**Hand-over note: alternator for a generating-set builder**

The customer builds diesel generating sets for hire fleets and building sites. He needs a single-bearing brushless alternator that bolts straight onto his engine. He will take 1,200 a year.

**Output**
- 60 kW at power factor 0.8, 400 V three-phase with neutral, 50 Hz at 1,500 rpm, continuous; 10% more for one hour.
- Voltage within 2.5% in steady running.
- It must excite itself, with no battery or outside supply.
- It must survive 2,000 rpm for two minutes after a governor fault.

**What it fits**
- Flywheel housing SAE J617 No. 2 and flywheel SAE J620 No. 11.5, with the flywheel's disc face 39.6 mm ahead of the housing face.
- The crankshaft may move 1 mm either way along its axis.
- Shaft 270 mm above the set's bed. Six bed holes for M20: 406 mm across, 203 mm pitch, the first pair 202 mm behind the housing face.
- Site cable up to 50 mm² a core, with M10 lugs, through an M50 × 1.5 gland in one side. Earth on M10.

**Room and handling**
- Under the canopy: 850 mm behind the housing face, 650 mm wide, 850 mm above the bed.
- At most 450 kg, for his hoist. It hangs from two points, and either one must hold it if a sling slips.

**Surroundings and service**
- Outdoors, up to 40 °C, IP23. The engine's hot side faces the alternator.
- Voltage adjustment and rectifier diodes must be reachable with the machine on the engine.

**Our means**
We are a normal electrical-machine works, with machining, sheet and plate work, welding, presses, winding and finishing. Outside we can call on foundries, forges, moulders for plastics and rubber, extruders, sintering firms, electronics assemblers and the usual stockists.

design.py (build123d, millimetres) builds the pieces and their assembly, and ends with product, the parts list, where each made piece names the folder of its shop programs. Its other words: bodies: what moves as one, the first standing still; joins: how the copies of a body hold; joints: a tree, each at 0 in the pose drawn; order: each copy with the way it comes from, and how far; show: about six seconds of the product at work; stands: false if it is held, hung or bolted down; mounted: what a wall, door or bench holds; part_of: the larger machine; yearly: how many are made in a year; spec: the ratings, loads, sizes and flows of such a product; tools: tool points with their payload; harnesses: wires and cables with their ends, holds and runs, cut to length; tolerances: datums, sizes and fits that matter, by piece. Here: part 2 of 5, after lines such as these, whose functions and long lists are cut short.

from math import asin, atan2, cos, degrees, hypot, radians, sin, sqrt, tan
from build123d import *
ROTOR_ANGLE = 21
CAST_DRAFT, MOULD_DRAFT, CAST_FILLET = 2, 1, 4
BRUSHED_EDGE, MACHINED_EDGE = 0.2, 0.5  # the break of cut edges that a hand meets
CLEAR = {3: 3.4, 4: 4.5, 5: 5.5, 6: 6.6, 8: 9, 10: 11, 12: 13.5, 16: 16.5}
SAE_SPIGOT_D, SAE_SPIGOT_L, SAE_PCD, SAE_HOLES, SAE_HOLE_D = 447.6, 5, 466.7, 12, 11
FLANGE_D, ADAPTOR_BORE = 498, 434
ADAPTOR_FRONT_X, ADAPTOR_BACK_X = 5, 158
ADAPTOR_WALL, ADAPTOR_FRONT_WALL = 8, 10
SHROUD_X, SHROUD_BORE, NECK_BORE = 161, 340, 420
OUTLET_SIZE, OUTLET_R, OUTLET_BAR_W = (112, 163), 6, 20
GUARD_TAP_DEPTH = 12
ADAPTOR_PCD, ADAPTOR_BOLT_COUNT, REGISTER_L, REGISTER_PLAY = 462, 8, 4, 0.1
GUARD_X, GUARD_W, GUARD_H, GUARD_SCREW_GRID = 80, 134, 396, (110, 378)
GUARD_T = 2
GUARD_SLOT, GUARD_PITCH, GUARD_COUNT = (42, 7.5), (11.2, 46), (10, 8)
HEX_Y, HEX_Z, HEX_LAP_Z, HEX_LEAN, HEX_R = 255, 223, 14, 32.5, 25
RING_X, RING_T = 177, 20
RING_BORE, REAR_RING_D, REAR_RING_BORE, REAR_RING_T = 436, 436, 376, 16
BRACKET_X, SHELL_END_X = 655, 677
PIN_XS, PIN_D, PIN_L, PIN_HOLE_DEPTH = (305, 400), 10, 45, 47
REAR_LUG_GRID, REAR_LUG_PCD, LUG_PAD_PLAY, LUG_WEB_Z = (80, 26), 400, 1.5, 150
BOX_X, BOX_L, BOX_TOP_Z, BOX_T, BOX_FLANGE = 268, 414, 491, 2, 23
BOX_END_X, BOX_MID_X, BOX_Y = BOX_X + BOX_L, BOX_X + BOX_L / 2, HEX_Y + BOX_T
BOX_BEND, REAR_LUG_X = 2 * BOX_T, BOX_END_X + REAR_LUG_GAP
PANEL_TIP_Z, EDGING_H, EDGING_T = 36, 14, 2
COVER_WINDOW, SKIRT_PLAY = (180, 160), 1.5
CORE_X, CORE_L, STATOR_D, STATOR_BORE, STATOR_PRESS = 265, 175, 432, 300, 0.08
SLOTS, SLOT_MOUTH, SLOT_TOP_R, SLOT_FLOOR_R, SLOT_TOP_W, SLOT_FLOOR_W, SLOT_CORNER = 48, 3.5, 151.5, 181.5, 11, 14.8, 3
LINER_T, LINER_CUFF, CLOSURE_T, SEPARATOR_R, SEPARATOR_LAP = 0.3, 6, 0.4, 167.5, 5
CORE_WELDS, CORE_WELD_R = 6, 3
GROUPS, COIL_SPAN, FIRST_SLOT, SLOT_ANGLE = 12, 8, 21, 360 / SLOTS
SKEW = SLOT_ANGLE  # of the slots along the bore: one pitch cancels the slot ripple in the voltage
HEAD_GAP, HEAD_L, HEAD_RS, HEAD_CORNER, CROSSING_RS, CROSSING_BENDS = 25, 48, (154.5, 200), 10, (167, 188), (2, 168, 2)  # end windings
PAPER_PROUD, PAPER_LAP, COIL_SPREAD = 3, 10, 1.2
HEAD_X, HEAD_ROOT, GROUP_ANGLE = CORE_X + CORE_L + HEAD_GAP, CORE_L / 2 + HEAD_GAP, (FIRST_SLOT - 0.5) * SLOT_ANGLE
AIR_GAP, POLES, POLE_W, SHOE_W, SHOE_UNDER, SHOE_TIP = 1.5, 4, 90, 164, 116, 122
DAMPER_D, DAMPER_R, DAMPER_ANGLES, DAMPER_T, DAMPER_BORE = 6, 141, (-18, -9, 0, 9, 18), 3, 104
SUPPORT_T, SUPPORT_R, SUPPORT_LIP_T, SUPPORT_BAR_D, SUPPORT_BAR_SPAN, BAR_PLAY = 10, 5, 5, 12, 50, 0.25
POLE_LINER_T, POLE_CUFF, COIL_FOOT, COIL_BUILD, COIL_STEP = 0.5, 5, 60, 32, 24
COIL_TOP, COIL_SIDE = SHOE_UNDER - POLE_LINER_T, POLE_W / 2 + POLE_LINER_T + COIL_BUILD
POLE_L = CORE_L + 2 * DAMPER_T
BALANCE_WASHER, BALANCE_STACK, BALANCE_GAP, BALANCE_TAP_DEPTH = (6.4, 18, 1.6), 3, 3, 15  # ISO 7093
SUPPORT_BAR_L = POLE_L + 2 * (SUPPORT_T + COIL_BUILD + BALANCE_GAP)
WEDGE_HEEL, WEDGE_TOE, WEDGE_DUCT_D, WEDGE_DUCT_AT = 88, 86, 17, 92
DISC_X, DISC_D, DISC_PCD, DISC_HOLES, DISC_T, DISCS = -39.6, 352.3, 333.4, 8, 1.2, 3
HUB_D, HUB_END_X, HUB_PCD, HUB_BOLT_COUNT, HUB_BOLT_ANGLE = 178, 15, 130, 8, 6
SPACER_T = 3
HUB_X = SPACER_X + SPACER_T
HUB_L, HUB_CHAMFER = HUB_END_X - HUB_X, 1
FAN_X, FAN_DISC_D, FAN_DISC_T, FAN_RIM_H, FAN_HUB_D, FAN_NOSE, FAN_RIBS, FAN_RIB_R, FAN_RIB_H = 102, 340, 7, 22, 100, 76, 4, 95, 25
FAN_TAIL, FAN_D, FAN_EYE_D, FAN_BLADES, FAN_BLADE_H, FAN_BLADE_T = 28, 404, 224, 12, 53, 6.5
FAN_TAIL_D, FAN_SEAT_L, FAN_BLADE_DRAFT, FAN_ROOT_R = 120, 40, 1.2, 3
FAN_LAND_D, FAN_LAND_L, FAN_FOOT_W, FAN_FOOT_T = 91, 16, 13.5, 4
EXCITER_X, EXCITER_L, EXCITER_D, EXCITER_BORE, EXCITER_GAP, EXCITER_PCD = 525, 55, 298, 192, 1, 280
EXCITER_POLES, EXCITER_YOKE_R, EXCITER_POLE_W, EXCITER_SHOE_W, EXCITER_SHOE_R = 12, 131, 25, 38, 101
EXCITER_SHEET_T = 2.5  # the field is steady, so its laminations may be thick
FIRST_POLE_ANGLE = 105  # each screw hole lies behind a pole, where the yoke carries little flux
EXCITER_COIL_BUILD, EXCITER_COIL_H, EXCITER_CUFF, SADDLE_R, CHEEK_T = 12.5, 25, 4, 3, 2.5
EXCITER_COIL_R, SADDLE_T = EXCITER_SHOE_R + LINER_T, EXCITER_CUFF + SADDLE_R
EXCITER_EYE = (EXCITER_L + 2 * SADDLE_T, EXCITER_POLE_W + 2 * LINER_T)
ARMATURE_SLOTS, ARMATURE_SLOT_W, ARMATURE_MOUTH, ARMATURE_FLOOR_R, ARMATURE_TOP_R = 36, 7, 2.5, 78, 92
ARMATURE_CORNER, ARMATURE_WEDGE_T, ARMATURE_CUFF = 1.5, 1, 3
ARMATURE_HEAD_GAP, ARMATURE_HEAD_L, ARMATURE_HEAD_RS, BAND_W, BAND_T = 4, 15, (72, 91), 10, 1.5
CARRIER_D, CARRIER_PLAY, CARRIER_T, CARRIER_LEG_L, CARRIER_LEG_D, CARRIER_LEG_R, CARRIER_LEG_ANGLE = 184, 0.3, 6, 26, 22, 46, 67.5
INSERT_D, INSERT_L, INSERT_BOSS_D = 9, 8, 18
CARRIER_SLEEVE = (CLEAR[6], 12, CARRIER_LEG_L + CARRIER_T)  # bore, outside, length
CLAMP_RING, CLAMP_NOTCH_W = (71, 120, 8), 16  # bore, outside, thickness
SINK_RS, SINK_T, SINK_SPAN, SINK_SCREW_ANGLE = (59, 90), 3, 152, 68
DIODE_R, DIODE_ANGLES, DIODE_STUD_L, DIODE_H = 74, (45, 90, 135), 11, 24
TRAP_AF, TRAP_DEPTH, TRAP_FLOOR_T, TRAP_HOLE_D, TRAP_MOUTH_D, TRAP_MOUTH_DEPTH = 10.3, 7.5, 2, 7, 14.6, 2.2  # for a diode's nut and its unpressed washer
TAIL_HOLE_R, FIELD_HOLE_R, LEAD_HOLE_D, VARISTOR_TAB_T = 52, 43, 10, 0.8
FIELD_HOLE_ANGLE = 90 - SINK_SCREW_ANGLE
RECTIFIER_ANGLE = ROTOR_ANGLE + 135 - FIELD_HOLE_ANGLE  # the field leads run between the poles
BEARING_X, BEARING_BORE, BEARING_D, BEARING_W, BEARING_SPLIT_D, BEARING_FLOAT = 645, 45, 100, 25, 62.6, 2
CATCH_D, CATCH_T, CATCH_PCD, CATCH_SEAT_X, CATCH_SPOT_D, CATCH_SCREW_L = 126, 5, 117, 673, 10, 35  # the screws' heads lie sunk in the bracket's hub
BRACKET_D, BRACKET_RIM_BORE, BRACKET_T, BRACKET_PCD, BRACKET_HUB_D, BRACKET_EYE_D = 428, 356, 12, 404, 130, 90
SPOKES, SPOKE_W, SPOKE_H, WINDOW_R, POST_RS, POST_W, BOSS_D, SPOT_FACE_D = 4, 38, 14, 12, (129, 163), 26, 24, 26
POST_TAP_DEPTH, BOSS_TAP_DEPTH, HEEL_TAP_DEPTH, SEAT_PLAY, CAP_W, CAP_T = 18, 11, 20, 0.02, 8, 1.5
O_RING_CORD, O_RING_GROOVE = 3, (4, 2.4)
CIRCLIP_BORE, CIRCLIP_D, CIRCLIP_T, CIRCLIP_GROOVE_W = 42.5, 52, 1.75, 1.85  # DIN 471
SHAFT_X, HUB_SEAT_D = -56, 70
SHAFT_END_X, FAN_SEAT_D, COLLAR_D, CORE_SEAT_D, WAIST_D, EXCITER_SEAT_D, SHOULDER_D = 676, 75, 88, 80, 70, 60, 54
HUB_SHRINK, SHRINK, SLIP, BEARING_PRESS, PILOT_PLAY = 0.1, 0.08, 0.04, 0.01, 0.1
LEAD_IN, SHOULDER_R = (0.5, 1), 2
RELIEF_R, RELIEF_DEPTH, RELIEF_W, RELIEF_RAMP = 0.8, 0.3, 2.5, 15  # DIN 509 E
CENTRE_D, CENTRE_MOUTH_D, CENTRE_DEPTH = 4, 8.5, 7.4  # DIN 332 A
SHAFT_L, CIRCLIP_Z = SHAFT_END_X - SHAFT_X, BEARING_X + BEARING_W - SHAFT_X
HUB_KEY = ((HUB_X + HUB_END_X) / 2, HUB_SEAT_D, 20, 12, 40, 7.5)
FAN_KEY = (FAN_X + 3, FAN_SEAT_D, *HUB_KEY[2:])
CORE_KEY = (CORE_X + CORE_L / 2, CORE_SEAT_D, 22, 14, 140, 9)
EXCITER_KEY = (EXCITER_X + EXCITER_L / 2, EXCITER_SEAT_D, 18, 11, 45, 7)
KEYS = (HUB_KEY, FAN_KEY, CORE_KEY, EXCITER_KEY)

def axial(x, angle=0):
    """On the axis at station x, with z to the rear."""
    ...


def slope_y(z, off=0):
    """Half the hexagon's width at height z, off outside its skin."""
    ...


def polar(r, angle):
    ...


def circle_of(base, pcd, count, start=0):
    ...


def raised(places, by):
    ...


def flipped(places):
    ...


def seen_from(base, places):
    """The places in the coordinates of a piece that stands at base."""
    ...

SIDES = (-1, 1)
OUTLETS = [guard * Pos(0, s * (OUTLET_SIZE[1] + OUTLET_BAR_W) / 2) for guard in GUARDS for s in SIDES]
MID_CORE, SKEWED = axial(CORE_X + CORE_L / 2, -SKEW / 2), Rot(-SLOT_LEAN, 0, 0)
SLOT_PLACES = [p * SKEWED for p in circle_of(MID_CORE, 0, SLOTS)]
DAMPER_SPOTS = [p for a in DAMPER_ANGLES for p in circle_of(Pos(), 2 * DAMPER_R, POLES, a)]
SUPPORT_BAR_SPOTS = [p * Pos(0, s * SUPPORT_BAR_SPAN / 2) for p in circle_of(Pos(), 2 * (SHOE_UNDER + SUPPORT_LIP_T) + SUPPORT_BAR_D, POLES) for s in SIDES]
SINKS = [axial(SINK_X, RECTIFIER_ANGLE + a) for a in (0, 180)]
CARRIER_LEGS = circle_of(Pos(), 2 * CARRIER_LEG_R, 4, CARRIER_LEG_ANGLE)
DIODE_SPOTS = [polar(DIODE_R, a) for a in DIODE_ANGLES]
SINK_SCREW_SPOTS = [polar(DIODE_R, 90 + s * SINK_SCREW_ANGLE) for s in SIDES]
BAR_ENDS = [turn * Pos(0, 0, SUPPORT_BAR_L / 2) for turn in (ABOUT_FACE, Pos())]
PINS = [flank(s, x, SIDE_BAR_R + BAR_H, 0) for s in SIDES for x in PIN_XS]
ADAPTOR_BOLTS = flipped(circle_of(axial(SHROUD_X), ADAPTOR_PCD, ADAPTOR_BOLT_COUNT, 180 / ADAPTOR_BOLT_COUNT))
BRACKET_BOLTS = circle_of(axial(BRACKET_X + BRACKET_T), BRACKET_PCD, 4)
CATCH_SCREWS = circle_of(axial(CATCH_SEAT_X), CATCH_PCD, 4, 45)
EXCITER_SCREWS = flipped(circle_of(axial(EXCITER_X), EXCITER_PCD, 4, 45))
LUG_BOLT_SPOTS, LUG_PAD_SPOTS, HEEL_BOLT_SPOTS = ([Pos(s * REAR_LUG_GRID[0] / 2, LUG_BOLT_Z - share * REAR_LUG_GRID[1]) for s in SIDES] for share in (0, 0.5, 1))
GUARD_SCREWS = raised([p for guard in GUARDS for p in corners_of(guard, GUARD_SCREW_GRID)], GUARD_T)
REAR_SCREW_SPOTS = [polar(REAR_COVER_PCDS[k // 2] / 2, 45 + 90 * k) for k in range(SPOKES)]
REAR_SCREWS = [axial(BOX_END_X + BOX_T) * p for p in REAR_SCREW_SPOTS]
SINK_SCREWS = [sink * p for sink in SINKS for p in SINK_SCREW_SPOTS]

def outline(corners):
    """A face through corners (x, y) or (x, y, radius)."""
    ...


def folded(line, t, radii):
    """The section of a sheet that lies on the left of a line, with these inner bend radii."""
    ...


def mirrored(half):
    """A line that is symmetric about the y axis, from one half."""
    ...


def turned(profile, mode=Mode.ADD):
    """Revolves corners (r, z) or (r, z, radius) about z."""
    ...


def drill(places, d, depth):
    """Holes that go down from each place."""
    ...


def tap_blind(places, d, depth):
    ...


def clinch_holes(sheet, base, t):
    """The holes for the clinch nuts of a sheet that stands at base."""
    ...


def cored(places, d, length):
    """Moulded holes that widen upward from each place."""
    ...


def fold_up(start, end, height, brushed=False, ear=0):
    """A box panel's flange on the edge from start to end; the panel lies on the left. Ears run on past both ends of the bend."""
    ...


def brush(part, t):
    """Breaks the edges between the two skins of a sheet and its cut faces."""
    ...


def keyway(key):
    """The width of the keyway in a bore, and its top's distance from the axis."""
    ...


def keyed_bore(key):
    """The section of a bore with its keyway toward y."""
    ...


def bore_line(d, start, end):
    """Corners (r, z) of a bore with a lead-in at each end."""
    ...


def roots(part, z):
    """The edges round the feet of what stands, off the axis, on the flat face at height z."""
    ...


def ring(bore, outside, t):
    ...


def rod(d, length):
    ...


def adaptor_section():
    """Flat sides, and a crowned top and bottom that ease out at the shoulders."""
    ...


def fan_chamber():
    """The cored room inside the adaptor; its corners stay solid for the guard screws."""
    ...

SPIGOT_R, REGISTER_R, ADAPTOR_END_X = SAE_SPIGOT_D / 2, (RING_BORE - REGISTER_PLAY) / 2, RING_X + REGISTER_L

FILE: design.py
ADAPTOR_NOSE = [(SPIGOT_R - 1, -SAE_SPIGOT_L), (SPIGOT_R, 1 - SAE_SPIGOT_L), (SPIGOT_R, 0), (FLANGE_D / 2 - 1, 0), (FLANGE_D / 2, 1), (FLANGE_D / 2, ADAPTOR_FRONT_X)]
MOUTH_R, MOUTH_END_X = ADAPTOR_BORE / 2, ADAPTOR_FRONT_X + ADAPTOR_FRONT_WALL
ADAPTOR_MOUTH = [(MOUTH_R + MACHINED_EDGE, -SAE_SPIGOT_L), (MOUTH_R, MACHINED_EDGE - SAE_SPIGOT_L), (MOUTH_R, MOUTH_END_X - MACHINED_EDGE), (MOUTH_R + MACHINED_EDGE, MOUTH_END_X)]
ADAPTOR_NECK = [(HEX_Y, ADAPTOR_BACK_X), (HEX_Y, RING_X - MACHINED_EDGE), (HEX_Y - MACHINED_EDGE, RING_X),
                (REGISTER_R, RING_X), (REGISTER_R, ADAPTOR_END_X - 1), (REGISTER_R - 1, ADAPTOR_END_X)]
ADAPTOR_THROAT = [(HEX_Y - ADAPTOR_WALL, GUARD_X), (HEX_Y - ADAPTOR_WALL, SHROUD_X - 2), (HEX_Y - ADAPTOR_WALL - 2, SHROUD_X), (SHROUD_BORE / 2, SHROUD_X), (SHROUD_BORE / 2, SHROUD_X + ADAPTOR_WALL),
                  (NECK_BORE / 2, SHROUD_X + ADAPTOR_WALL, CAST_FILLET), (NECK_BORE / 2, ADAPTOR_END_X)]


def make_adaptor():
    with BuildPart() as part:
        extrude(Plane.XY.offset(ADAPTOR_FRONT_X) * adaptor_section(), ADAPTOR_BACK_X - ADAPTOR_FRONT_X)
        chamfer([*part.edges().filter_by(Plane.XY), *part.faces().filter_by(Axis.X).edges().filter_by(Axis.Z)], MACHINED_EDGE)
        turned([(0, -SAE_SPIGOT_L), *ADAPTOR_NOSE, (0, ADAPTOR_FRONT_X)])
        turned([(0, ADAPTOR_BACK_X), *ADAPTOR_NECK, (0, ADAPTOR_END_X)])
        add(fan_chamber(), mode=Mode.SUBTRACT)
        turned([(0, -SAE_SPIGOT_L), *ADAPTOR_MOUTH, (MOUTH_R, GUARD_X), *ADAPTOR_THROAT, (0, ADAPTOR_END_X)], Mode.SUBTRACT)
        # Two air outlets a side; the bar between them ties the flange to the neck
        with BuildSketch(*seen_from(axial(0), OUTLETS)):
            RectangleRounded(*OUTLET_SIZE, OUTLET_R)
        extrude(amount=-2 * ADAPTOR_WALL, mode=Mode.SUBTRACT)
        flats = part.faces().sort_by(Axis.X)
        chamfer([e for flat in (flats[0], flats[-1]) for outlet in flat.inner_wires() for e in outlet.edges()], MACHINED_EDGE)
        with Locations(*flipped(circle_of(Pos(), SAE_PCD, SAE_HOLES, 180 / SAE_HOLES))):
            CounterSinkHole(SAE_HOLE_D / 2, SAE_HOLE_D / 2 + MACHINED_EDGE, MOUTH_END_X, 90)
        drill(seen_from(axial(0), ADAPTOR_BOLTS), CLEAR[12], RING_X - SHROUD_X)
        tap_blind(seen_from(axial(0), GUARD_SCREWS), 5, GUARD_T + GUARD_TAP_DEPTH)
    return part.part


def make_outlet_guard(brushed=True):
    with BuildPart() as part:
        with BuildSketch():
            RectangleRounded(GUARD_W, GUARD_H, 3)
            with GridLocations(*GUARD_PITCH, *GUARD_COUNT):
                SlotOverall(*GUARD_SLOT, rotation=90, mode=Mode.SUBTRACT)
            with GridLocations(*GUARD_SCREW_GRID, 2, 2):
                Circle(CLEAR[5] / 2, mode=Mode.SUBTRACT)
        extrude(amount=GUARD_T)
        if brushed:
            brush(part, GUARD_T)
    return part.part


# ---------------------------------------------------------------- main stator

def slot_half(r, inset=0):
    """Half a stator slot's width at r, inset from its wall."""
    flare = (SLOT_FLOOR_W - SLOT_TOP_W) / 2 / (SLOT_FLOOR_R - SLOT_TOP_R)
    return SLOT_TOP_W / 2 + (r - SLOT_TOP_R) * flare - inset * hypot(1, flare)


def slot_band(top, floor, inset, *corner):
    return outline([(top, -slot_half(top, inset)), (floor, -slot_half(floor, inset), *corner), (floor, slot_half(floor, inset), *corner), (top, slot_half(top, inset))])


def stator_stack():
    # The sheets are stacked on a skewed key; the slots are drawn as straight chords of their helix
    slots = seen_from(axial(CORE_X), SLOT_PLACES)
    with BuildPart() as part:
        add(ring(STATOR_BORE, STATOR_D + STATOR_PRESS, CORE_L))
        with BuildSketch(*slots):
            add(slot_band(SLOT_TOP_R, SLOT_FLOOR_R, 0, SLOT_CORNER))
            with Locations((STATOR_BORE / 2, 0)):
                Rectangle(2 * SLOT_MOUTH, SLOT_MOUTH)
        extrude(amount=CORE_L, both=True, mode=Mode.SUBTRACT)
        # Grooves for the welds that hold the stack
        with BuildSketch(*slots[SLOTS // CORE_WELDS // 2::SLOTS // CORE_WELDS]):
            with Locations((STATOR_D / 2, 0)):
                Circle(CORE_WELD_R)
        extrude(amount=CORE_L, both=True, mode=Mode.SUBTRACT)
    return part.part


def make_stator_core():
    with BuildPart() as part:
        add(stator_stack())
        drill(seen_from(axial(CORE_X), PINS), PIN_D, PIN_HOLE_DEPTH)
    return part.part


def across_slot(half):
    """A line that is symmetric about the middle of a slot, from its first half."""
    return [*half, *((r, -w, *corner) for r, w, *corner in half[::-1])]


LINER_LINE = across_slot([(SLOT_TOP_R, -SLOT_MOUTH / 2), (SLOT_TOP_R, -SLOT_TOP_W / 2), (SLOT_FLOOR_R, -SLOT_FLOOR_W / 2)])
SEPARATOR_LINE = across_slot([(r, slot_half(r, LINER_T)) for r in (SEPARATOR_R + SEPARATOR_LAP, SEPARATOR_R)])
LINER_L, CLOSURE_R = CORE_L + 2 * LINER_CUFF, SLOT_TOP_R + LINER_T


def make_slot_liner():
    """Its lips turn in under the tooth tips, and lap the closure by 3 a side."""
    with BuildPart() as part:
        extrude(folded(LINER_LINE, LINER_T, [LINER_T, SLOT_CORNER - LINER_T, SLOT_CORNER - LINER_T, LINER_T]), LINER_L / 2, both=True)
    return part.part


def make_slot_separator():
    """A U that caps the lower coil inside the liner, and runs on to the phase papers."""
    with BuildPart() as part:
        extrude(folded(SEPARATOR_LINE, CLOSURE_T, [CLOSURE_T] * 2), HEAD_ROOT - PAPER_PROUD - 0.5, both=True)
    return part.part


def make_slot_closure():
    with BuildPart() as part:
        with BuildSketch():
            Rectangle(CLOSURE_T, 2 * slot_half(CLOSURE_R, 2 * LINER_T), align=(Align.MIN, Align.CENTER))
        extrude(amount=LINER_L / 2, both=True)
    return part.part


def head_section(margin=0, grow=0):
    """Corners (r, z) of an end winding, from its root to its rounded tip, with a margin at both."""
    inner, outer, root, tip = HEAD_RS[0] - grow, HEAD_RS[1] + grow, -margin - grow, HEAD_L + margin + grow
    return [(inner, root), (outer, root), (outer, tip, HEAD_CORNER + grow), (inner, tip, HEAD_CORNER + grow)]


def phase_border(lap=0):
    """The section of the paper between two coil groups: out through the upper layer, across a coil's span, and out through the lower; then a lap may turn down on the back."""
    span, back = COIL_SPAN * SLOT_ANGLE, HEAD_RS[1] + (2 * LINER_T if lap else PAPER_PROUD)
    start, a, b, stop = (polar(r, angle).position for r, angle in zip((HEAD_RS[0] - PAPER_PROUD, *CROSSING_RS, back), (0, 0, span, span)))
    apex = a + (b - a).rotate(Axis.Z, -span / 2) / (2 * cos(radians(span / 2)))
    hem = [(polar(back, span) * Pos(0, lap)).position] * bool(lap)
    return folded([(p.X, p.Y) for p in (start, a, apex, b, stop, *hem)], LINER_T, [*CROSSING_BENDS, *[LINER_T] * len(hem)])


def coil_side(bar, knee, landing):
    """A coil's side in its skewed slot; at each end it bends to the end winding, and passes the edges of the phase papers straight."""
    with BuildPart() as side:
        extrude(SKEWED * bar, LINER_L / 2, both=True)
        for s in SIDES:
            foot = Pos(0, 0, s * (HEAD_ROOT - PAPER_PROUD)) * Rot(0, 0, s * SKEW / 2) * landing
            loft([SKEWED * Pos(0, 0, s * LINER_L / 2) * knee, foot], ruled=True)
            extrude(foot, PAPER_PROUD, dir=(0, 0, s))
    return side.part


def make_stator_coil_group():
    """The four coils of one pole and phase: one side lies in the upper layer, the other in the lower, from which it is knocked back."""
    under, floor, lap, inset, corner = SEPARATOR_R + CLOSURE_T, SLOT_FLOOR_R - LINER_T, SEPARATOR_R + SEPARATOR_LAP + 0.1, LINER_T + CLOSURE_T, SLOT_CORNER - LINER_T
    # Each side's section in the slot, where it leaves the liner, and where it meets the end winding
    upper = [slot_band(CLOSURE_R + CLOSURE_T, SEPARATOR_R, LINER_T)] * 2 + [slot_band(HEAD_RS[0] + 0.5, CROSSING_RS[0] - 0.5, -COIL_SPREAD)]
    lower = [outline(across_slot([(under, slot_half(under, inset), CLOSURE_T), (lap, slot_half(lap, inset)), (lap, slot_half(lap, LINER_T)), (floor, slot_half(floor, LINER_T), corner)])),
             slot_band(under + CLOSURE_T, floor - 0.1, inset + 0.1, corner), slot_band(CROSSING_RS[1] + 0.5, HEAD_RS[1] - 0.5, LINER_T, corner)]
    with BuildSketch() as plan:
        Circle(HEAD_RS[1] + 1)
        Circle(HEAD_RS[0] - 1, mode=Mode.SUBTRACT)
        for angle in (0, 360 / GROUPS):
            add(phase_border(), rotation=angle, mode=Mode.SUBTRACT)
    with BuildPart() as head:
        extrude(plan.faces().sort_by(SortBy.AREA)[0], HEAD_L, dir=(0, 0, 1))
        turned(head_section(), Mode.INTERSECT)
    with BuildPart() as part:
        for s, end_turns in zip(SIDES, (head.part.mirror(Plane.XY), head.part)):
            with Locations(Pos(0, 0, s * HEAD_ROOT) * Rot(0, 0, s * SKEW / 2)):
                add(end_turns)
        for sections, first in ((upper, 0), (lower, COIL_SPAN)):
            side = coil_side(*sections)
            with PolarLocations(0, SLOTS // GROUPS, (first + 0.5) * SLOT_ANGLE, 360 / GROUPS):
                add(side)
    return part.part


def make_phase_paper():
    """Stands proud of the copper at bore, root and tip; on the back, where the links lie, its margin is folded down."""
    with BuildPart() as part:
        extrude(phase_border(PAPER_LAP), HEAD_L / 2 + PAPER_PROUD, both=True)
    return part.part


# ---------------------------------------------------------------- rear bracket and exciter field

# Heights on the rear bracket, from the face that lies on the frame
SEAT_MOUTH_H, SEAT_FLOOR_H = BEARING_X - BRACKET_X - 3, BEARING_X + BEARING_W + BEARING_FLOAT - BRACKET_X
GROOVE_H, PAD_H, POST_H = BEARING_X + (BEARING_W - O_RING_GROOVE[0]) / 2 - BRACKET_X, BOX_END_X - BOX_T - BRACKET_X, EXCITER_X + EXCITER_L - BRACKET_X
LUG_PAD_H = REAR_LUG_X - BRACKET_X
# Its turned lines (r, z): the frame's register, the exciter stator's, and the bearing seat
REAR_REGISTER_R, POST_REGISTER_R, SEAT_R = (REAR_RING_BORE - REGISTER_PLAY) / 2, (EXCITER_D + REGISTER_PLAY) / 2, (BEARING_D + SEAT_PLAY) / 2
BRACKET_REGISTER = [(REAR_REGISTER_R - 1, -REGISTER_L), (REAR_REGISTER_R, 1 - REGISTER_L), (REAR_REGISTER_R, 0)]
POST_REGISTER = [(POST_REGISTER_R + LEAD_IN[0], POST_H - REGISTER_L), (POST_REGISTER_R, POST_H - REGISTER_L + LEAD_IN[1]), (POST_REGISTER_R, POST_H)]
BEARING_SEAT = [(SEAT_R + 1, SEAT_MOUTH_H), (SEAT_R, SEAT_MOUTH_H + 2), (SEAT_R, SEAT_FLOOR_H, RELIEF_R), (BRACKET_EYE_D / 2, SEAT_FLOOR_H)]
CAP_MOUTH = bore_line(BRACKET_EYE_D, SEAT_FLOOR_H, PAD_H)[2:]


def air_window(z, webbed):
    """The opening between two spokes, which widens with the draft; a web across the top one carries the lug's pads."""
    grow = abs(z) * tan(radians(CAST_DRAFT))
    with BuildSketch() as window:
        Circle(BRACKET_RIM_BORE / 2 - CAST_FILLET - 1 + grow)
        Circle(BRACKET_HUB_D / 2 + CAST_FILLET + 1 - grow, mode=Mode.SUBTRACT)
        with Locations(Rot(0, 0, 45) * Pos(SPOKE_W / 2 - grow, SPOKE_W / 2 - grow)):
            Rectangle(BRACKET_D, BRACKET_D, align=Align.MIN, mode=Mode.INTERSECT)
        if webbed:
            split(bisect_by=Plane.ZX.offset(LUG_WEB_Z + grow), keep=Keep.BOTTOM)
        fillet(window.vertices(), WINDOW_R + grow)
    return Pos(0, 0, z) * window.sketch.face()


def bracket_casting(stock=0):
    """The rear bracket with a solid hub, and this much stock on the faces that are turned."""
    lean, hub, rim, edge, lip = tan(radians(CAST_DRAFT)), BRACKET_HUB_D / 2, BRACKET_RIM_BORE / 2, BRACKET_D / 2 + max(stock, CAST_FILLET - 1), REGISTER_L + stock
    register = [(REAR_REGISTER_R + stock, -lip), (REAR_REGISTER_R + lip, -stock, CAST_FILLET), *[(edge - stock * lean, -stock)] * bool(stock)]
    with BuildPart() as part:
        turned([(0, SEAT_MOUTH_H - stock), (hub + (SEAT_MOUTH_H - stock) * lean, SEAT_MOUTH_H - stock), (hub, 0, CAST_FILLET), (rim, 0, CAST_FILLET - 1), (rim + lip * lean, -lip), *register,
                (edge, 0), (edge - SPOKE_H * lean, SPOKE_H), (hub, SPOKE_H, CAST_FILLET), (hub - (PAD_H + stock - SPOKE_H) * lean, PAD_H + stock), (0, PAD_H + stock)])
        # Posts for the exciter stator
        with BuildSketch():
            with PolarLocations(sum(POST_RS) / 2, SPOKES, 45):
                RectangleRounded(POST_RS[1] - POST_RS[0], POST_W, 6)
        extrude(amount=POST_H - lip, taper=CAST_DRAFT)
        fillet(roots(part, 0), CAST_FILLET)
        # Bosses for the rear cover
        with BuildSketch(Plane.XY.offset(SPOKE_H)):
            with Locations(*REAR_SCREW_SPOTS):
                Circle(BOSS_D / 2)
        extrude(amount=PAD_H + stock - SPOKE_H, taper=CAST_DRAFT)
        # Two pads reach through the end panel to the lifting lug
        with BuildSketch(Plane.XY.offset(SPOKE_H)):
            with Locations(*LUG_PAD_SPOTS):
                SlotCenterToCenter(REAR_LUG_GRID[1], BOSS_D, rotation=90)
        extrude(amount=LUG_PAD_H + stock - SPOKE_H, taper=CAST_DRAFT)
        fillet(roots(part, SPOKE_H), CAST_FILLET)
        for k, turn in enumerate(circle_of(Pos(), 0, SPOKES)):
            loft([turn * air_window(z, k == 0) for z in (0, SPOKE_H)], ruled=True, mode=Mode.SUBTRACT)
    return part.part


def make_rear_bracket():
    base = axial(BRACKET_X)
    with BuildPart() as part:
        add(bracket_casting())
        turned([*BRACKET_REGISTER, (BRACKET_D / 2, 0), (BRACKET_D / 2, PAD_H), (BRACKET_D, PAD_H), (BRACKET_D, -REGISTER_L)], Mode.SUBTRACT)
        turned([(0, POST_H - REGISTER_L), *POST_REGISTER, (0, POST_H)], Mode.SUBTRACT)
        turned([(0, SEAT_MOUTH_H), *BEARING_SEAT, *CAP_MOUTH, (0, PAD_H)], Mode.SUBTRACT)
        drill([Pos(0, 0, GROOVE_H + O_RING_GROOVE[0])], BEARING_D + 2 * O_RING_GROOVE[1], O_RING_GROOVE[0])
        # Spot faces, open to the rim
        with BuildSketch(*seen_from(base, BRACKET_BOLTS)):
            SlotCenterPoint((SPOT_FACE_D, 0), (0, 0), SPOT_FACE_D)
        extrude(amount=SPOKE_H - BRACKET_T, mode=Mode.SUBTRACT)
        with BuildSketch(*seen_from(base, CATCH_SCREWS)):
            SlotCenterPoint((CATCH_SPOT_D, 0), (0, 0), CATCH_SPOT_D)
        extrude(amount=BRACKET_X + PAD_H - CATCH_SEAT_X, mode=Mode.SUBTRACT)
        drill(seen_from(base, CATCH_SCREWS), CLEAR[4], CATCH_SEAT_X - BRACKET_X - SEAT_MOUTH_H)
        drill(seen_from(base, BRACKET_BOLTS), CLEAR[10], BRACKET_T)
        drill(raised(LUG_BOLT_SPOTS, LUG_PAD_H), CLEAR[10], LUG_PAD_H)
        tap_blind(raised(HEEL_BOLT_SPOTS, LUG_PAD_H), 10, HEEL_TAP_DEPTH)
        tap_blind(seen_from(base, raised(EXCITER_SCREWS, -EXCITER_L)), 8, POST_TAP_DEPTH)
        tap_blind(seen_from(base, raised(REAR_SCREWS, -2 * BOX_T)), 5, BOSS_TAP_DEPTH)
    return part.part


def make_bearing_catch():
    """Stops the bearing's outer ring, and with it the rotor, from sliding out toward the engine; it is screwed to the bracket from the rear."""
    with BuildPart() as part:
        add(ring(BRACKET_EYE_D, CATCH_D, CATCH_T))
        drill(circle_of(Pos(0, 0, CATCH_T), CATCH_PCD, len(CATCH_SCREWS), 45), 4, CATCH_T)
    return part.part


def make_exciter_stator_lamination():
    """Of low-carbon sheet, not annealed after stamping. It keeps 9 to 14 ampere-turns a pole, where 7 start the regulator and no load takes 90:
    with the field open, 25 to 65 V stay on the terminals."""
    with BuildPart() as part:
        with BuildSketch():
            Circle(EXCITER_D / 2)
            Circle(EXCITER_YOKE_R, mode=Mode.SUBTRACT)
            with PolarLocations(EXCITER_SHOE_R, EXCITER_POLES, FIRST_POLE_ANGLE):
                Rectangle(EXCITER_YOKE_R - EXCITER_SHOE_R + 2, EXCITER_POLE_W, align=(Align.MIN, Align.CENTER))
                Rectangle(10, EXCITER_SHOE_W, align=(Align.MAX, Align.CENTER))
            Circle(EXCITER_BORE / 2, mode=Mode.SUBTRACT)
            with PolarLocations(EXCITER_PCD / 2, 4, 45):
                Circle(CLEAR[8] / 2, mode=Mode.SUBTRACT)
        extrude(amount=EXCITER_SHEET_T)
    return part.part


EXCITER_WALL = [(EXCITER_SHOE_R, EXCITER_SHOE_W / 2 + EXCITER_CUFF), (EXCITER_SHOE_R, EXCITER_POLE_W / 2), (sqrt(EXCITER_YOKE_R ** 2 - EXCITER_POLE_W ** 2 / 4), EXCITER_POLE_W / 2)]
EXCITER_LINER_LINE = across_slot([tuple(Vector(*corner).rotate(Axis.Z, -180 / EXCITER_POLES))[:2] for corner in EXCITER_WALL])


def make_exciter_pole_liner():
    """Lines shoes, flanks and yoke between two poles, and stands out past the iron all round."""
    with BuildPart() as part:
        extrude(folded(EXCITER_LINER_LINE, LINER_T, [LINER_T] * 4), EXCITER_L / 2 + EXCITER_CUFF, both=True)
    return part.part


def make_exciter_end_insulator():
    """A saddle between the liners' cuffs that carries the wire round a pole's end; its cheeks keep the turns from the rotor and the bracket's posts."""
    with BuildPart() as part:
        with BuildSketch():
            Rectangle(EXCITER_COIL_H + 2 * CHEEK_T, EXCITER_POLE_W)
        extrude(amount=SADDLE_T, taper=MOULD_DRAFT)
        fillet(part.edges().group_by(Axis.Z)[-1].filter_by(Axis.X), SADDLE_R)
        with BuildSketch():
            with GridLocations(EXCITER_COIL_H + CHEEK_T, 0, 2, 1):
                Rectangle(CHEEK_T, EXCITER_POLE_W)
        extrude(amount=SADDLE_T + EXCITER_COIL_BUILD + 1, taper=MOULD_DRAFT)
    return part.part


def make_exciter_field_coil():
    """Drawn about the pole's own axis."""
    with BuildPart() as part:
        with BuildSketch():
            RectangleRounded(*(size + 2 * EXCITER_COIL_BUILD for size in EXCITER_EYE), SADDLE_R + EXCITER_COIL_BUILD)
            RectangleRounded(*EXCITER_EYE, SADDLE_R, mode=Mode.SUBTRACT)
        extrude(amount=EXCITER_COIL_H)
        chamfer(part.faces().sort_by(Axis.Z)[0].inner_wires()[0].edges(), LINER_T)
    return part.part


# ---------------------------------------------------------------- rotor

# Each step of the shaft: diameter, the station at which it ends, and whether it is a ground seat
SHAFT_STEPS = [(HUB_SEAT_D - PILOT_PLAY, HUB_X, True), (HUB_SEAT_D + HUB_SHRINK, HUB_END_X, True), (FAN_SEAT_D + HUB_SHRINK, FAN_X + FAN_TAIL, True),
               (COLLAR_D, CORE_X, False), (CORE_SEAT_D + SHRINK, CORE_X + CORE_L + 2, True), (WAIST_D, EXCITER_X, False),
               (EXCITER_SEAT_D + SHRINK, EXCITER_X + EXCITER_L + 2, True), (SHOULDER_D, BEARING_X, False), (BEARING_BORE + BEARING_PRESS, SHAFT_END_X, True)]


def shaft_line(stock=0):
    """Corners (r, z) from the drive end to the rear: each seat has a lead-in, and a relief at its shoulder."""
    def radius(step):
        return step[0] / 2 + stock * step[2]

    def edge(step, z, way):
        return [(radius(step), z - way * LEAD_IN[1] * (1 + stock * step[2] / LEAD_IN[0])), (step[0] / 2 - LEAD_IN[0], z)]

    def root(step, z, way):
        floor, out = step[0] / 2 - RELIEF_DEPTH, z + way * (RELIEF_W - RELIEF_DEPTH / tan(radians(RELIEF_RAMP)))
        relief = [(floor, z, RELIEF_R), (floor, out), (radius(step), out + way * (RELIEF_DEPTH + stock) / tan(radians(RELIEF_RAMP)))]
        return relief if step[2] else [(radius(step), z, SHOULDER_R)]

    pilot, *steps = SHAFT_STEPS
    line = [*edge(pilot, 0, -1)[::-1], (radius(pilot), HUB_X - SHAFT_X), (radius(steps[0]), HUB_X - SHAFT_X + LEAD_IN[1])]
    for a, b in zip(steps, steps[1:]):
        z = a[1] - SHAFT_X
        line += edge(a, z, 1) + root(b, z, 1) if a[0] > b[0] else (edge(b, z, -1) + root(a, z, -1))[::-1]
    return line + edge(steps[-1], SHAFT_L, 1)


def make_shaft():
    pilot, mouth = CENTRE_D / 2, CENTRE_MOUTH_D / 2
    centre = [(0, 0), (mouth, 0), (pilot, (mouth - pilot) / tan(radians(30))), (pilot, CENTRE_DEPTH), (0, CENTRE_DEPTH + pilot / tan(radians(59)))]
    with BuildPart() as part:
        turned([(0, 0), *shaft_line(), (0, SHAFT_L)])
        with Locations((0, 0, CIRCLIP_Z)):
            add(ring(CIRCLIP_BORE, CIRCLIP_D, CIRCLIP_GROOVE_W), mode=Mode.SUBTRACT)
        turned(centre, Mode.SUBTRACT)
        turned([(r, SHAFT_L - z) for r, z in centre], Mode.SUBTRACT)
        for x, d, w, h, long, sunk in KEYS:
            with BuildSketch(Plane((0, d / 2 - sunk, x - SHAFT_X), x_dir=(0, 0, 1), z_dir=(0, 1, 0))):
                SlotOverall(long, w)
            extrude(amount=h, mode=Mode.SUBTRACT)
    return part.part


def pole_cross():
    """The four poles; each face falls away toward its tips, for a smoother wave."""
    with BuildSketch() as pole:
        with BuildLine():
            Polyline(*mirrored([(SHOE_W / 2, SHOE_TIP), (SHOE_W / 2, SHOE_UNDER), (POLE_W / 2, SHOE_UNDER), (POLE_W / 2, 0)]))
            ThreePointArc((SHOE_W / 2, SHOE_TIP), (0, STATOR_BORE / 2 - AIR_GAP), (-SHOE_W / 2, SHOE_TIP))
        make_face()
    with BuildSketch() as cross:
        for k in range(POLES):
            add(pole.sketch, rotation=360 * k / POLES)
        with Locations(*DAMPER_SPOTS):
            Circle((DAMPER_D + BAR_PLAY) / 2, mode=Mode.SUBTRACT)
        with Locations(*SUPPORT_BAR_SPOTS):
            Circle((SUPPORT_BAR_D + BAR_PLAY) / 2, mode=Mode.SUBTRACT)
    return cross.sketch


def make_rotor_core():
    with BuildPart() as part:
        with BuildSketch():
            add(pole_cross())
            add(keyed_bore(CORE_KEY), mode=Mode.SUBTRACT)
        extrude(amount=CORE_L)
    return part.part


def make_damper_plate():
    with BuildPart() as part:
        with BuildSketch():
            add(pole_cross())
            Circle(DAMPER_BORE / 2, mode=Mode.SUBTRACT)
        extrude(amount=DAMPER_T)
    return part.part


def make_damper_bar():
    return rod(DAMPER_D, POLE_L)


def make_coil_support_bar():
    """Its tapped ends take the balance washers."""
    with BuildPart() as part:
        Cylinder(SUPPORT_BAR_D / 2, SUPPORT_BAR_L)
        tap_blind(BAR_ENDS, 6, BALANCE_TAP_DEPTH)
    return part.part


def make_coil_end_support():
    """Rounds the pole's end for the wire; its lip lies between the coil and the support bars."""
    top = SHOE_UNDER + SUPPORT_LIP_T
    with BuildPart() as part:
        extrude(outline(mirrored([(POLE_W / 2, COIL_FOOT), (POLE_W / 2, top)])), SUPPORT_T, taper=MOULD_DRAFT)
        fillet(part.edges().group_by(Axis.Z)[-1].filter_by(Axis.Y), SUPPORT_R)
        extrude(outline(mirrored([(POLE_W / 2 - SUPPORT_T, COIL_TOP), (POLE_W / 2 - SUPPORT_T, top)])), SUPPORT_T + COIL_BUILD, taper=MOULD_DRAFT)
    return part.part


POLE_LINER_LINE = [(SHOE_W / 2, SHOE_UNDER), (POLE_W / 2, SHOE_UNDER), (POLE_W / 2, COIL_FOOT - 6)]


def make_pole_liner():
    """Stands out past the damper plates, and laps the end supports."""
    with BuildPart() as part:
        extrude(folded(POLE_LINER_LINE, POLE_LINER_T, [POLE_LINER_T]), POLE_L / 2 + POLE_CUFF, both=True)
    return part.part


def make_field_coil():
    """Drawn about the pole's own axis; the outer layers step back to clear the next coil."""
    eye = (POLE_W + 2 * POLE_LINER_T, POLE_L + 2 * SUPPORT_T)
    with BuildPart() as part:
        with BuildSketch():
            RectangleRounded(eye[0] + 2 * COIL_BUILD, eye[1] + 2 * COIL_BUILD, SUPPORT_R + COIL_BUILD)
            RectangleRounded(*eye, SUPPORT_R, mode=Mode.SUBTRACT)
        extrude(amount=COIL_TOP - COIL_FOOT)
        chamfer(part.faces().sort_by(Axis.Z)[0].outer_wire().edges(), COIL_STEP)
        chamfer(part.faces().sort_by(Axis.Z)[-1].inner_wires()[0].edges(), 1)
    return part.part


WEDGE_LINE = [(COIL_SIDE, WEDGE_HEEL), (WEDGE_HEEL, COIL_SIDE), (COIL_TOP, COIL_SIDE), (COIL_TOP, WEDGE_TOE), (WEDGE_TOE, COIL_TOP), (COIL_SIDE, COIL_TOP)]


def make_pole_wedge():
    """Tucks under two pole tips and bears on both coils; air passes through it."""
    with BuildPart() as part:
        extrude(outline(WEDGE_LINE), CORE_L / 2, both=True)
        with Locations((WEDGE_DUCT_AT, WEDGE_DUCT_AT)):
            Hole(WEDGE_DUCT_D / 2)
    return part.part


def armature_slot(top, inset=0):
    """The corners of an exciter slot up to this radius, inset from its walls."""
    half, floor, corner = ARMATURE_SLOT_W / 2 - inset, ARMATURE_FLOOR_R + inset, ARMATURE_CORNER - inset
    return [(top, half), (floor, half, corner), (floor, -half, corner), (top, -half)]


CARRIER_TURN = Rot(0, 0, RECTIFIER_ANGLE - ROTOR_ANGLE)
CARRIER_SPOTS, FIELD_HOLE_SPOTS = [CARRIER_TURN * leg for leg in CARRIER_LEGS], circle_of(CARRIER_TURN, 2 * FIELD_HOLE_R, 2, FIELD_HOLE_ANGLE)


def make_exciter_rotor_core():
    with BuildPart() as part:
        with BuildSketch():
            Circle(EXCITER_BORE / 2 - EXCITER_GAP)
            add(keyed_bore(EXCITER_KEY), mode=Mode.SUBTRACT)
            with PolarLocations(0, ARMATURE_SLOTS):
                add(outline(armature_slot(ARMATURE_TOP_R)), mode=Mode.SUBTRACT)
            with PolarLocations(ARMATURE_TOP_R, ARMATURE_SLOTS):
                Rectangle(10, ARMATURE_MOUTH, mode=Mode.SUBTRACT)
            with Locations(*FIELD_HOLE_SPOTS):
                Circle(LEAD_HOLE_D / 2, mode=Mode.SUBTRACT)
            with Locations(*CARRIER_SPOTS):
                Circle(CLEAR[6] / 2, mode=Mode.SUBTRACT)
        extrude(amount=EXCITER_L)
    return part.part

def make_exciter_clamp_ring():
    """Takes the rectifier's screws, which pass through the core and press its sheets together; notches clear the field leads."""
    with BuildPart() as part:
        add(ring(*CLAMP_RING))
        with BuildSketch(*FIELD_HOLE_SPOTS):
            SlotCenterPoint((-CLAMP_NOTCH_W, 0), (0, 0), CLAMP_NOTCH_W)
        extrude(amount=CLAMP_RING[2], mode=Mode.SUBTRACT)
        drill(flipped(CARRIER_SPOTS), 6, CLAMP_RING[2])
    return part.part


ARMATURE_LINER_L = EXCITER_L + 2 * ARMATURE_CUFF


def make_exciter_slot_liner():
    with BuildPart() as part:
        extrude(folded([corner[:2] for corner in armature_slot(ARMATURE_TOP_R)], LINER_T, [ARMATURE_CORNER - LINER_T] * 2), ARMATURE_LINER_L)
    return part.part


def make_exciter_slot_wedge():
    with BuildPart() as part:
        Box(ARMATURE_WEDGE_T, ARMATURE_SLOT_W - 2 * LINER_T, ARMATURE_LINER_L, align=(Align.CENTER, Align.CENTER, Align.MIN))
    return part.part


def make_exciter_band():
    """Holds an end winding against centrifugal force."""
    return ring(2 * ARMATURE_HEAD_RS[1], 2 * (ARMATURE_HEAD_RS[1] + BAND_T), BAND_W)


def make_exciter_rotor_winding():
    inner, outer = ARMATURE_HEAD_RS
    with BuildPart() as part:
        with BuildSketch(Plane.XY.offset(-ARMATURE_HEAD_GAP)):
            with PolarLocations(0, ARMATURE_SLOTS):
                add(outline(armature_slot(ARMATURE_TOP_R - ARMATURE_WEDGE_T, LINER_T)))
        extrude(amount=EXCITER_L + 2 * ARMATURE_HEAD_GAP)
        for root, way in ((-ARMATURE_HEAD_GAP, -1), (EXCITER_L + ARMATURE_HEAD_GAP, 1)):
            tip = root + way * ARMATURE_HEAD_L
            turned([(inner, root), (outer, root), (outer, tip, 4), (inner, tip, 4)])
    return part.part


INSERT_SPOTS = [half * p * Pos(0, 0, CARRIER_T - INSERT_L) for half in (Pos(), Rot(0, 0, 180)) for p in SINK_SCREW_SPOTS]
TRAP_SPOTS = [half * p for half in (Pos(), Rot(0, 0, 180)) for p in DIODE_SPOTS]


def nut_trap():
    """Shuts a diode's nut and washer in under the plate and keeps the nut from turning, so that the diode is changed by its own hexagon."""
    floor = CARRIER_T - TRAP_DEPTH
    with BuildPart() as trap:
        with BuildSketch(Plane.XY.offset(floor - TRAP_FLOOR_T)):
            Circle(TRAP_HOLE_D / 2)
        extrude(amount=TRAP_FLOOR_T, taper=-MOULD_DRAFT)
        with BuildSketch(Plane.XY.offset(floor)):
            RegularPolygon(TRAP_AF / 2, 6, major_radius=False)
        extrude(amount=TRAP_DEPTH, taper=-MOULD_DRAFT)
        with BuildSketch(Plane.XY.offset(CARRIER_T - TRAP_MOUTH_DEPTH)):
            Circle(TRAP_MOUTH_D / 2)
        extrude(amount=TRAP_MOUTH_DEPTH, taper=-MOULD_DRAFT)
    return trap.part


def make_rectifier_carrier():
    """Its bore centres on the shaft; steel sleeves in its legs take the screws' preload off the moulding."""
    both, trap = (Pos(), Rot(0, 0, 180)), nut_trap()
    with BuildPart() as part:
        with BuildSketch():
            Circle(CARRIER_D / 2)
        extrude(amount=CARRIER_T, taper=MOULD_DRAFT)
        with BuildSketch():
            with Locations(*CARRIER_LEGS):
                Circle(CARRIER_LEG_D / 2)
        extrude(amount=-CARRIER_LEG_L, taper=MOULD_DRAFT)
        # Bosses round the moulded-in inserts, on which the plates are screwed from the rear
        with BuildSketch():
            with Locations(*seen_from(SINKS[0], SINK_SCREWS)):
                Circle(INSERT_BOSS_D / 2)
        extrude(amount=CARRIER_T - INSERT_L, taper=MOULD_DRAFT)
        drill(raised(INSERT_SPOTS, INSERT_L), INSERT_D, INSERT_L)
        drill(raised(CARRIER_LEGS, CARRIER_T), *CARRIER_SLEEVE[1:])
        # Bosses under the diodes' nuts
        with BuildSketch():
            with Locations(*TRAP_SPOTS):
                Circle(INSERT_BOSS_D / 2)
        extrude(amount=CARRIER_T - TRAP_DEPTH - TRAP_FLOOR_T, taper=MOULD_DRAFT)
        with Locations(*TRAP_SPOTS):
            add(trap, mode=Mode.SUBTRACT)
        for d, spots in ((SHOULDER_D + CARRIER_PLAY, [Pos()]),
                         (LEAD_HOLE_D, [half * polar(TAIL_HOLE_R, a) for half in both for a in DIODE_ANGLES]),
                         (LEAD_HOLE_D, [half * polar(FIELD_HOLE_R, FIELD_HOLE_ANGLE) for half in both])):
            cored(spots, d, CARRIER_T)
    return part.part


def make_rectifier_plate():
    """Heat sink and direct-current pole for three diodes."""
    with BuildPart() as part:
        section = outline([(SINK_RS[0], 0), (SINK_RS[1], 0), (SINK_RS[1], SINK_T), (SINK_RS[0], SINK_T)])
        revolve(Rot(0, 0, 90 - SINK_SPAN / 2) * (Plane.XZ * section), Axis.Z, SINK_SPAN)
        fillet(part.edges().filter_by(Axis.Z), 3)
        drill(raised(DIODE_SPOTS, SINK_T), CLEAR[6], SINK_T)
        drill(raised(SINK_SCREW_SPOTS, SINK_T), CLEAR[5], SINK_T)
    return part.part


def fan_blade():
    """A radial blade with a filleted root, on a foot that carries its tip out past the disc."""
    middle, span = Pos((FAN_D + FAN_EYE_D) / 4, 0), (FAN_D - FAN_EYE_D) / 2
    with BuildPart() as blade:
        Box(2 * FAN_D, FAN_D, FAN_DISC_T, align=(Align.CENTER, Align.CENTER, Align.MAX))
        with BuildSketch(middle):
            SlotOverall(span - FAN_FOOT_W + FAN_BLADE_T, FAN_BLADE_T)
        extrude(amount=FAN_BLADE_H, taper=FAN_BLADE_DRAFT)
        fillet(roots(blade, 0), FAN_ROOT_R)
        split(bisect_by=Plane.XY)
        with BuildSketch(middle):
            SlotOverall(span, FAN_FOOT_W)
        extrude(amount=-FAN_FOOT_T, taper=CAST_DRAFT)
    return blade.part


def fan_nose(length):
    """The front of the hub, standing on the disc, with ribs that slope down from it; every root is filleted."""
    hub, toe = FAN_HUB_D / 2, FAN_ROOT_R + 1
    with BuildPart() as nose:
        with BuildSketch():
            with PolarLocations(0, FAN_RIBS // 2, angular_range=180):
                SlotOverall(2 * FAN_RIB_R, FAN_BLADE_T)
        extrude(amount=2 * FAN_RIB_H, taper=CAST_DRAFT)
        turned([(0, 0), (FAN_RIB_R + 1, 0), (FAN_RIB_R + 1, toe), (FAN_SEAT_D / 2, FAN_RIB_H), (0, FAN_RIB_H)], Mode.INTERSECT)
        turned([(0, 0), (hub, 0), (hub - length * tan(radians(CAST_DRAFT)), length), (0, length)])
        wall = nose.faces().filter_by(GeomType.CONE).sort_by(SortBy.AREA)[-1]
        fillet(wall.edges().filter_by_position(Axis.Z, 1, FAN_RIB_H), FAN_ROOT_R)
        Cylinder(FAN_DISC_D / 2, FAN_DISC_T, align=(Align.CENTER, Align.CENTER, Align.MAX))
        fillet(nose.faces().filter_by(Plane.XY).sort_by(Axis.Z)[1].inner_wires()[0].edges(), FAN_ROOT_R - 0.5)
        split(bisect_by=Plane.XY)
    return nose.part


def fan_casting(stock=0):
    """The fan with a solid hub, and this much stock on the hub's ends."""
    hub, rim, lean = FAN_TAIL_D / 2, FAN_DISC_D / 2, tan(radians(CAST_DRAFT))
    lip, tail, blade, nose = rim - FAN_RIM_H * lean, FAN_TAIL + stock, fan_blade(), fan_nose(FAN_NOSE + stock - FAN_DISC_T)
    with BuildPart() as part:
        # The disc, the rim that is drilled to balance the casting, and the hub's tail
        turned([(0, -FAN_DISC_T), (lip - FAN_DISC_T - 1, -FAN_DISC_T, CAST_FILLET), (lip - FAN_DISC_T, -FAN_RIM_H), (lip, -FAN_RIM_H),
                (rim, 0), (hub, 0, CAST_FILLET), (hub - tail * lean, tail), (0, tail)])
        with PolarLocations(0, FAN_BLADES):
            add(blade)
        with Locations(Pos(0, 0, -FAN_DISC_T) * Rot(180, 0, 180 / FAN_RIBS)):
            add(nose)
    return part.part


FAN_LAND = [(FAN_LAND_D / 2 - 1, -FAN_NOSE), (FAN_LAND_D / 2, 1 - FAN_NOSE), (FAN_LAND_D / 2, FAN_LAND_L - FAN_NOSE), (FAN_HUB_D / 2, FAN_LAND_L + 8 - FAN_NOSE)]
# Only the thick tail is shrunk on; the nose is bored clear of the shaft
FAN_BORE = [(FAN_SEAT_D / 2 + LEAD_IN[0], -FAN_NOSE), *bore_line(FAN_SEAT_D, FAN_TAIL - FAN_SEAT_L, FAN_TAIL)]


def make_fan():
    with BuildPart() as part:
        add(fan_casting())
        # A true land on the nose, by which the fan is chucked
        turned([*FAN_LAND, (FAN_HUB_D / 2, -FAN_NOSE)], Mode.SUBTRACT)
        turned([(0, -FAN_NOSE), *FAN_BORE, (0, FAN_TAIL)], Mode.SUBTRACT)
        Box(*keyway(FAN_KEY), 2 * FAN_NOSE, align=(Align.CENTER, Align.MIN, Align.CENTER), mode=Mode.SUBTRACT)
    return part.part


HUB_RIM = [(HUB_D / 2 - HUB_CHAMFER, 0), (HUB_D / 2, HUB_CHAMFER), (HUB_D / 2, HUB_L - HUB_CHAMFER), (HUB_D / 2 - HUB_CHAMFER, HUB_L)]


def make_coupling_hub():
    with BuildPart() as part:
        turned([*HUB_RIM, *bore_line(HUB_SEAT_D, 0, HUB_L)[::-1]])
        Box(*keyway(HUB_KEY), HUB_L, align=(Align.CENTER, Align.MIN, Align.MIN), mode=Mode.SUBTRACT)
        with PolarLocations(HUB_PCD / 2, HUB_BOLT_COUNT, HUB_BOLT_ANGLE):
            Hole(16 / 2)
    return part.part


def coupling_leaf(d, t, rim_holes=0):
    with BuildPart() as part:
        with BuildSketch():
            Circle(d / 2)
            Circle(HUB_SEAT_D / 2, mode=Mode.SUBTRACT)
            with PolarLocations(HUB_PCD / 2, HUB_BOLT_COUNT, HUB_BOLT_ANGLE):
                Circle(CLEAR[16] / 2, mode=Mode.SUBTRACT)
            if rim_holes:
                with PolarLocations(DISC_PCD / 2, rim_holes):
                    Circle(SAE_HOLE_D / 2, mode=Mode.SUBTRACT)
        extrude(amount=t)
    return part.part


def make_coupling_spacer():
    return coupling_leaf(HUB_D - 2, SPACER_T)


def make_coupling_disc():
    # The rim centres in the recess of an SAE 11.5 flywheel
    return coupling_leaf(DISC_D, DISC_T, DISC_HOLES)


# ---------------------------------------------------------------- terminal box

PANEL_Y, PANEL_TOP_Z = HEX_Y - BOX_BEND, BOX_TOP_Z - BOX_BEND  # where the end panels' bends begin
TOP_FLANGE_Y = BOX_Y - BOX_FLANGE - 1
SKIRT_OFF = BOX_T + SKIRT_PLAY - BOX_BEND  # the end panel's skirt laps the lower shell
SKIRT_Z = -HEX_Z - SKIRT_OFF
SKIRT_Y = slope_y(SKIRT_Z, SKIRT_OFF)
SKIRT_KNEE_Z = SKIRT_Z + (PANEL_Y - SKIRT_Y) / tan(radians(HEX_LEAN))


def end_flanges(sheet, base, brushed):
    """The flanges of an end panel, for the side panels and the lid."""
    fold_up((PANEL_Y, PANEL_TIP_Z), (PANEL_Y, PANEL_TOP_Z), BOX_FLANGE, brushed)
    fold_up((TOP_FLANGE_Y, PANEL_TOP_Z), (-TOP_FLANGE_Y, PANEL_TOP_Z), BOX_FLANGE, brushed)
    fold_up((-PANEL_Y, PANEL_TOP_Z), (-PANEL_Y, PANEL_TIP_Z), BOX_FLANGE, brushed)
    clinch_holes(sheet, base, BOX_T)


def make_front_panel(brushed=True):
    saddle = HEX_Z + EDGING_T
    with BuildPart() as part:
        extrude(outline(mirrored([(slope_y(saddle, EDGING_T), saddle, HEX_R + EDGING_T), (slope_y(PANEL_TIP_Z, EDGING_T), PANEL_TIP_Z), (PANEL_Y, PANEL_TIP_Z), (PANEL_Y, PANEL_TOP_Z)])), BOX_T)
        if brushed:
            brush(part, BOX_T)
        end_flanges("Front panel", axial(BOX_X), brushed)
    return part.part
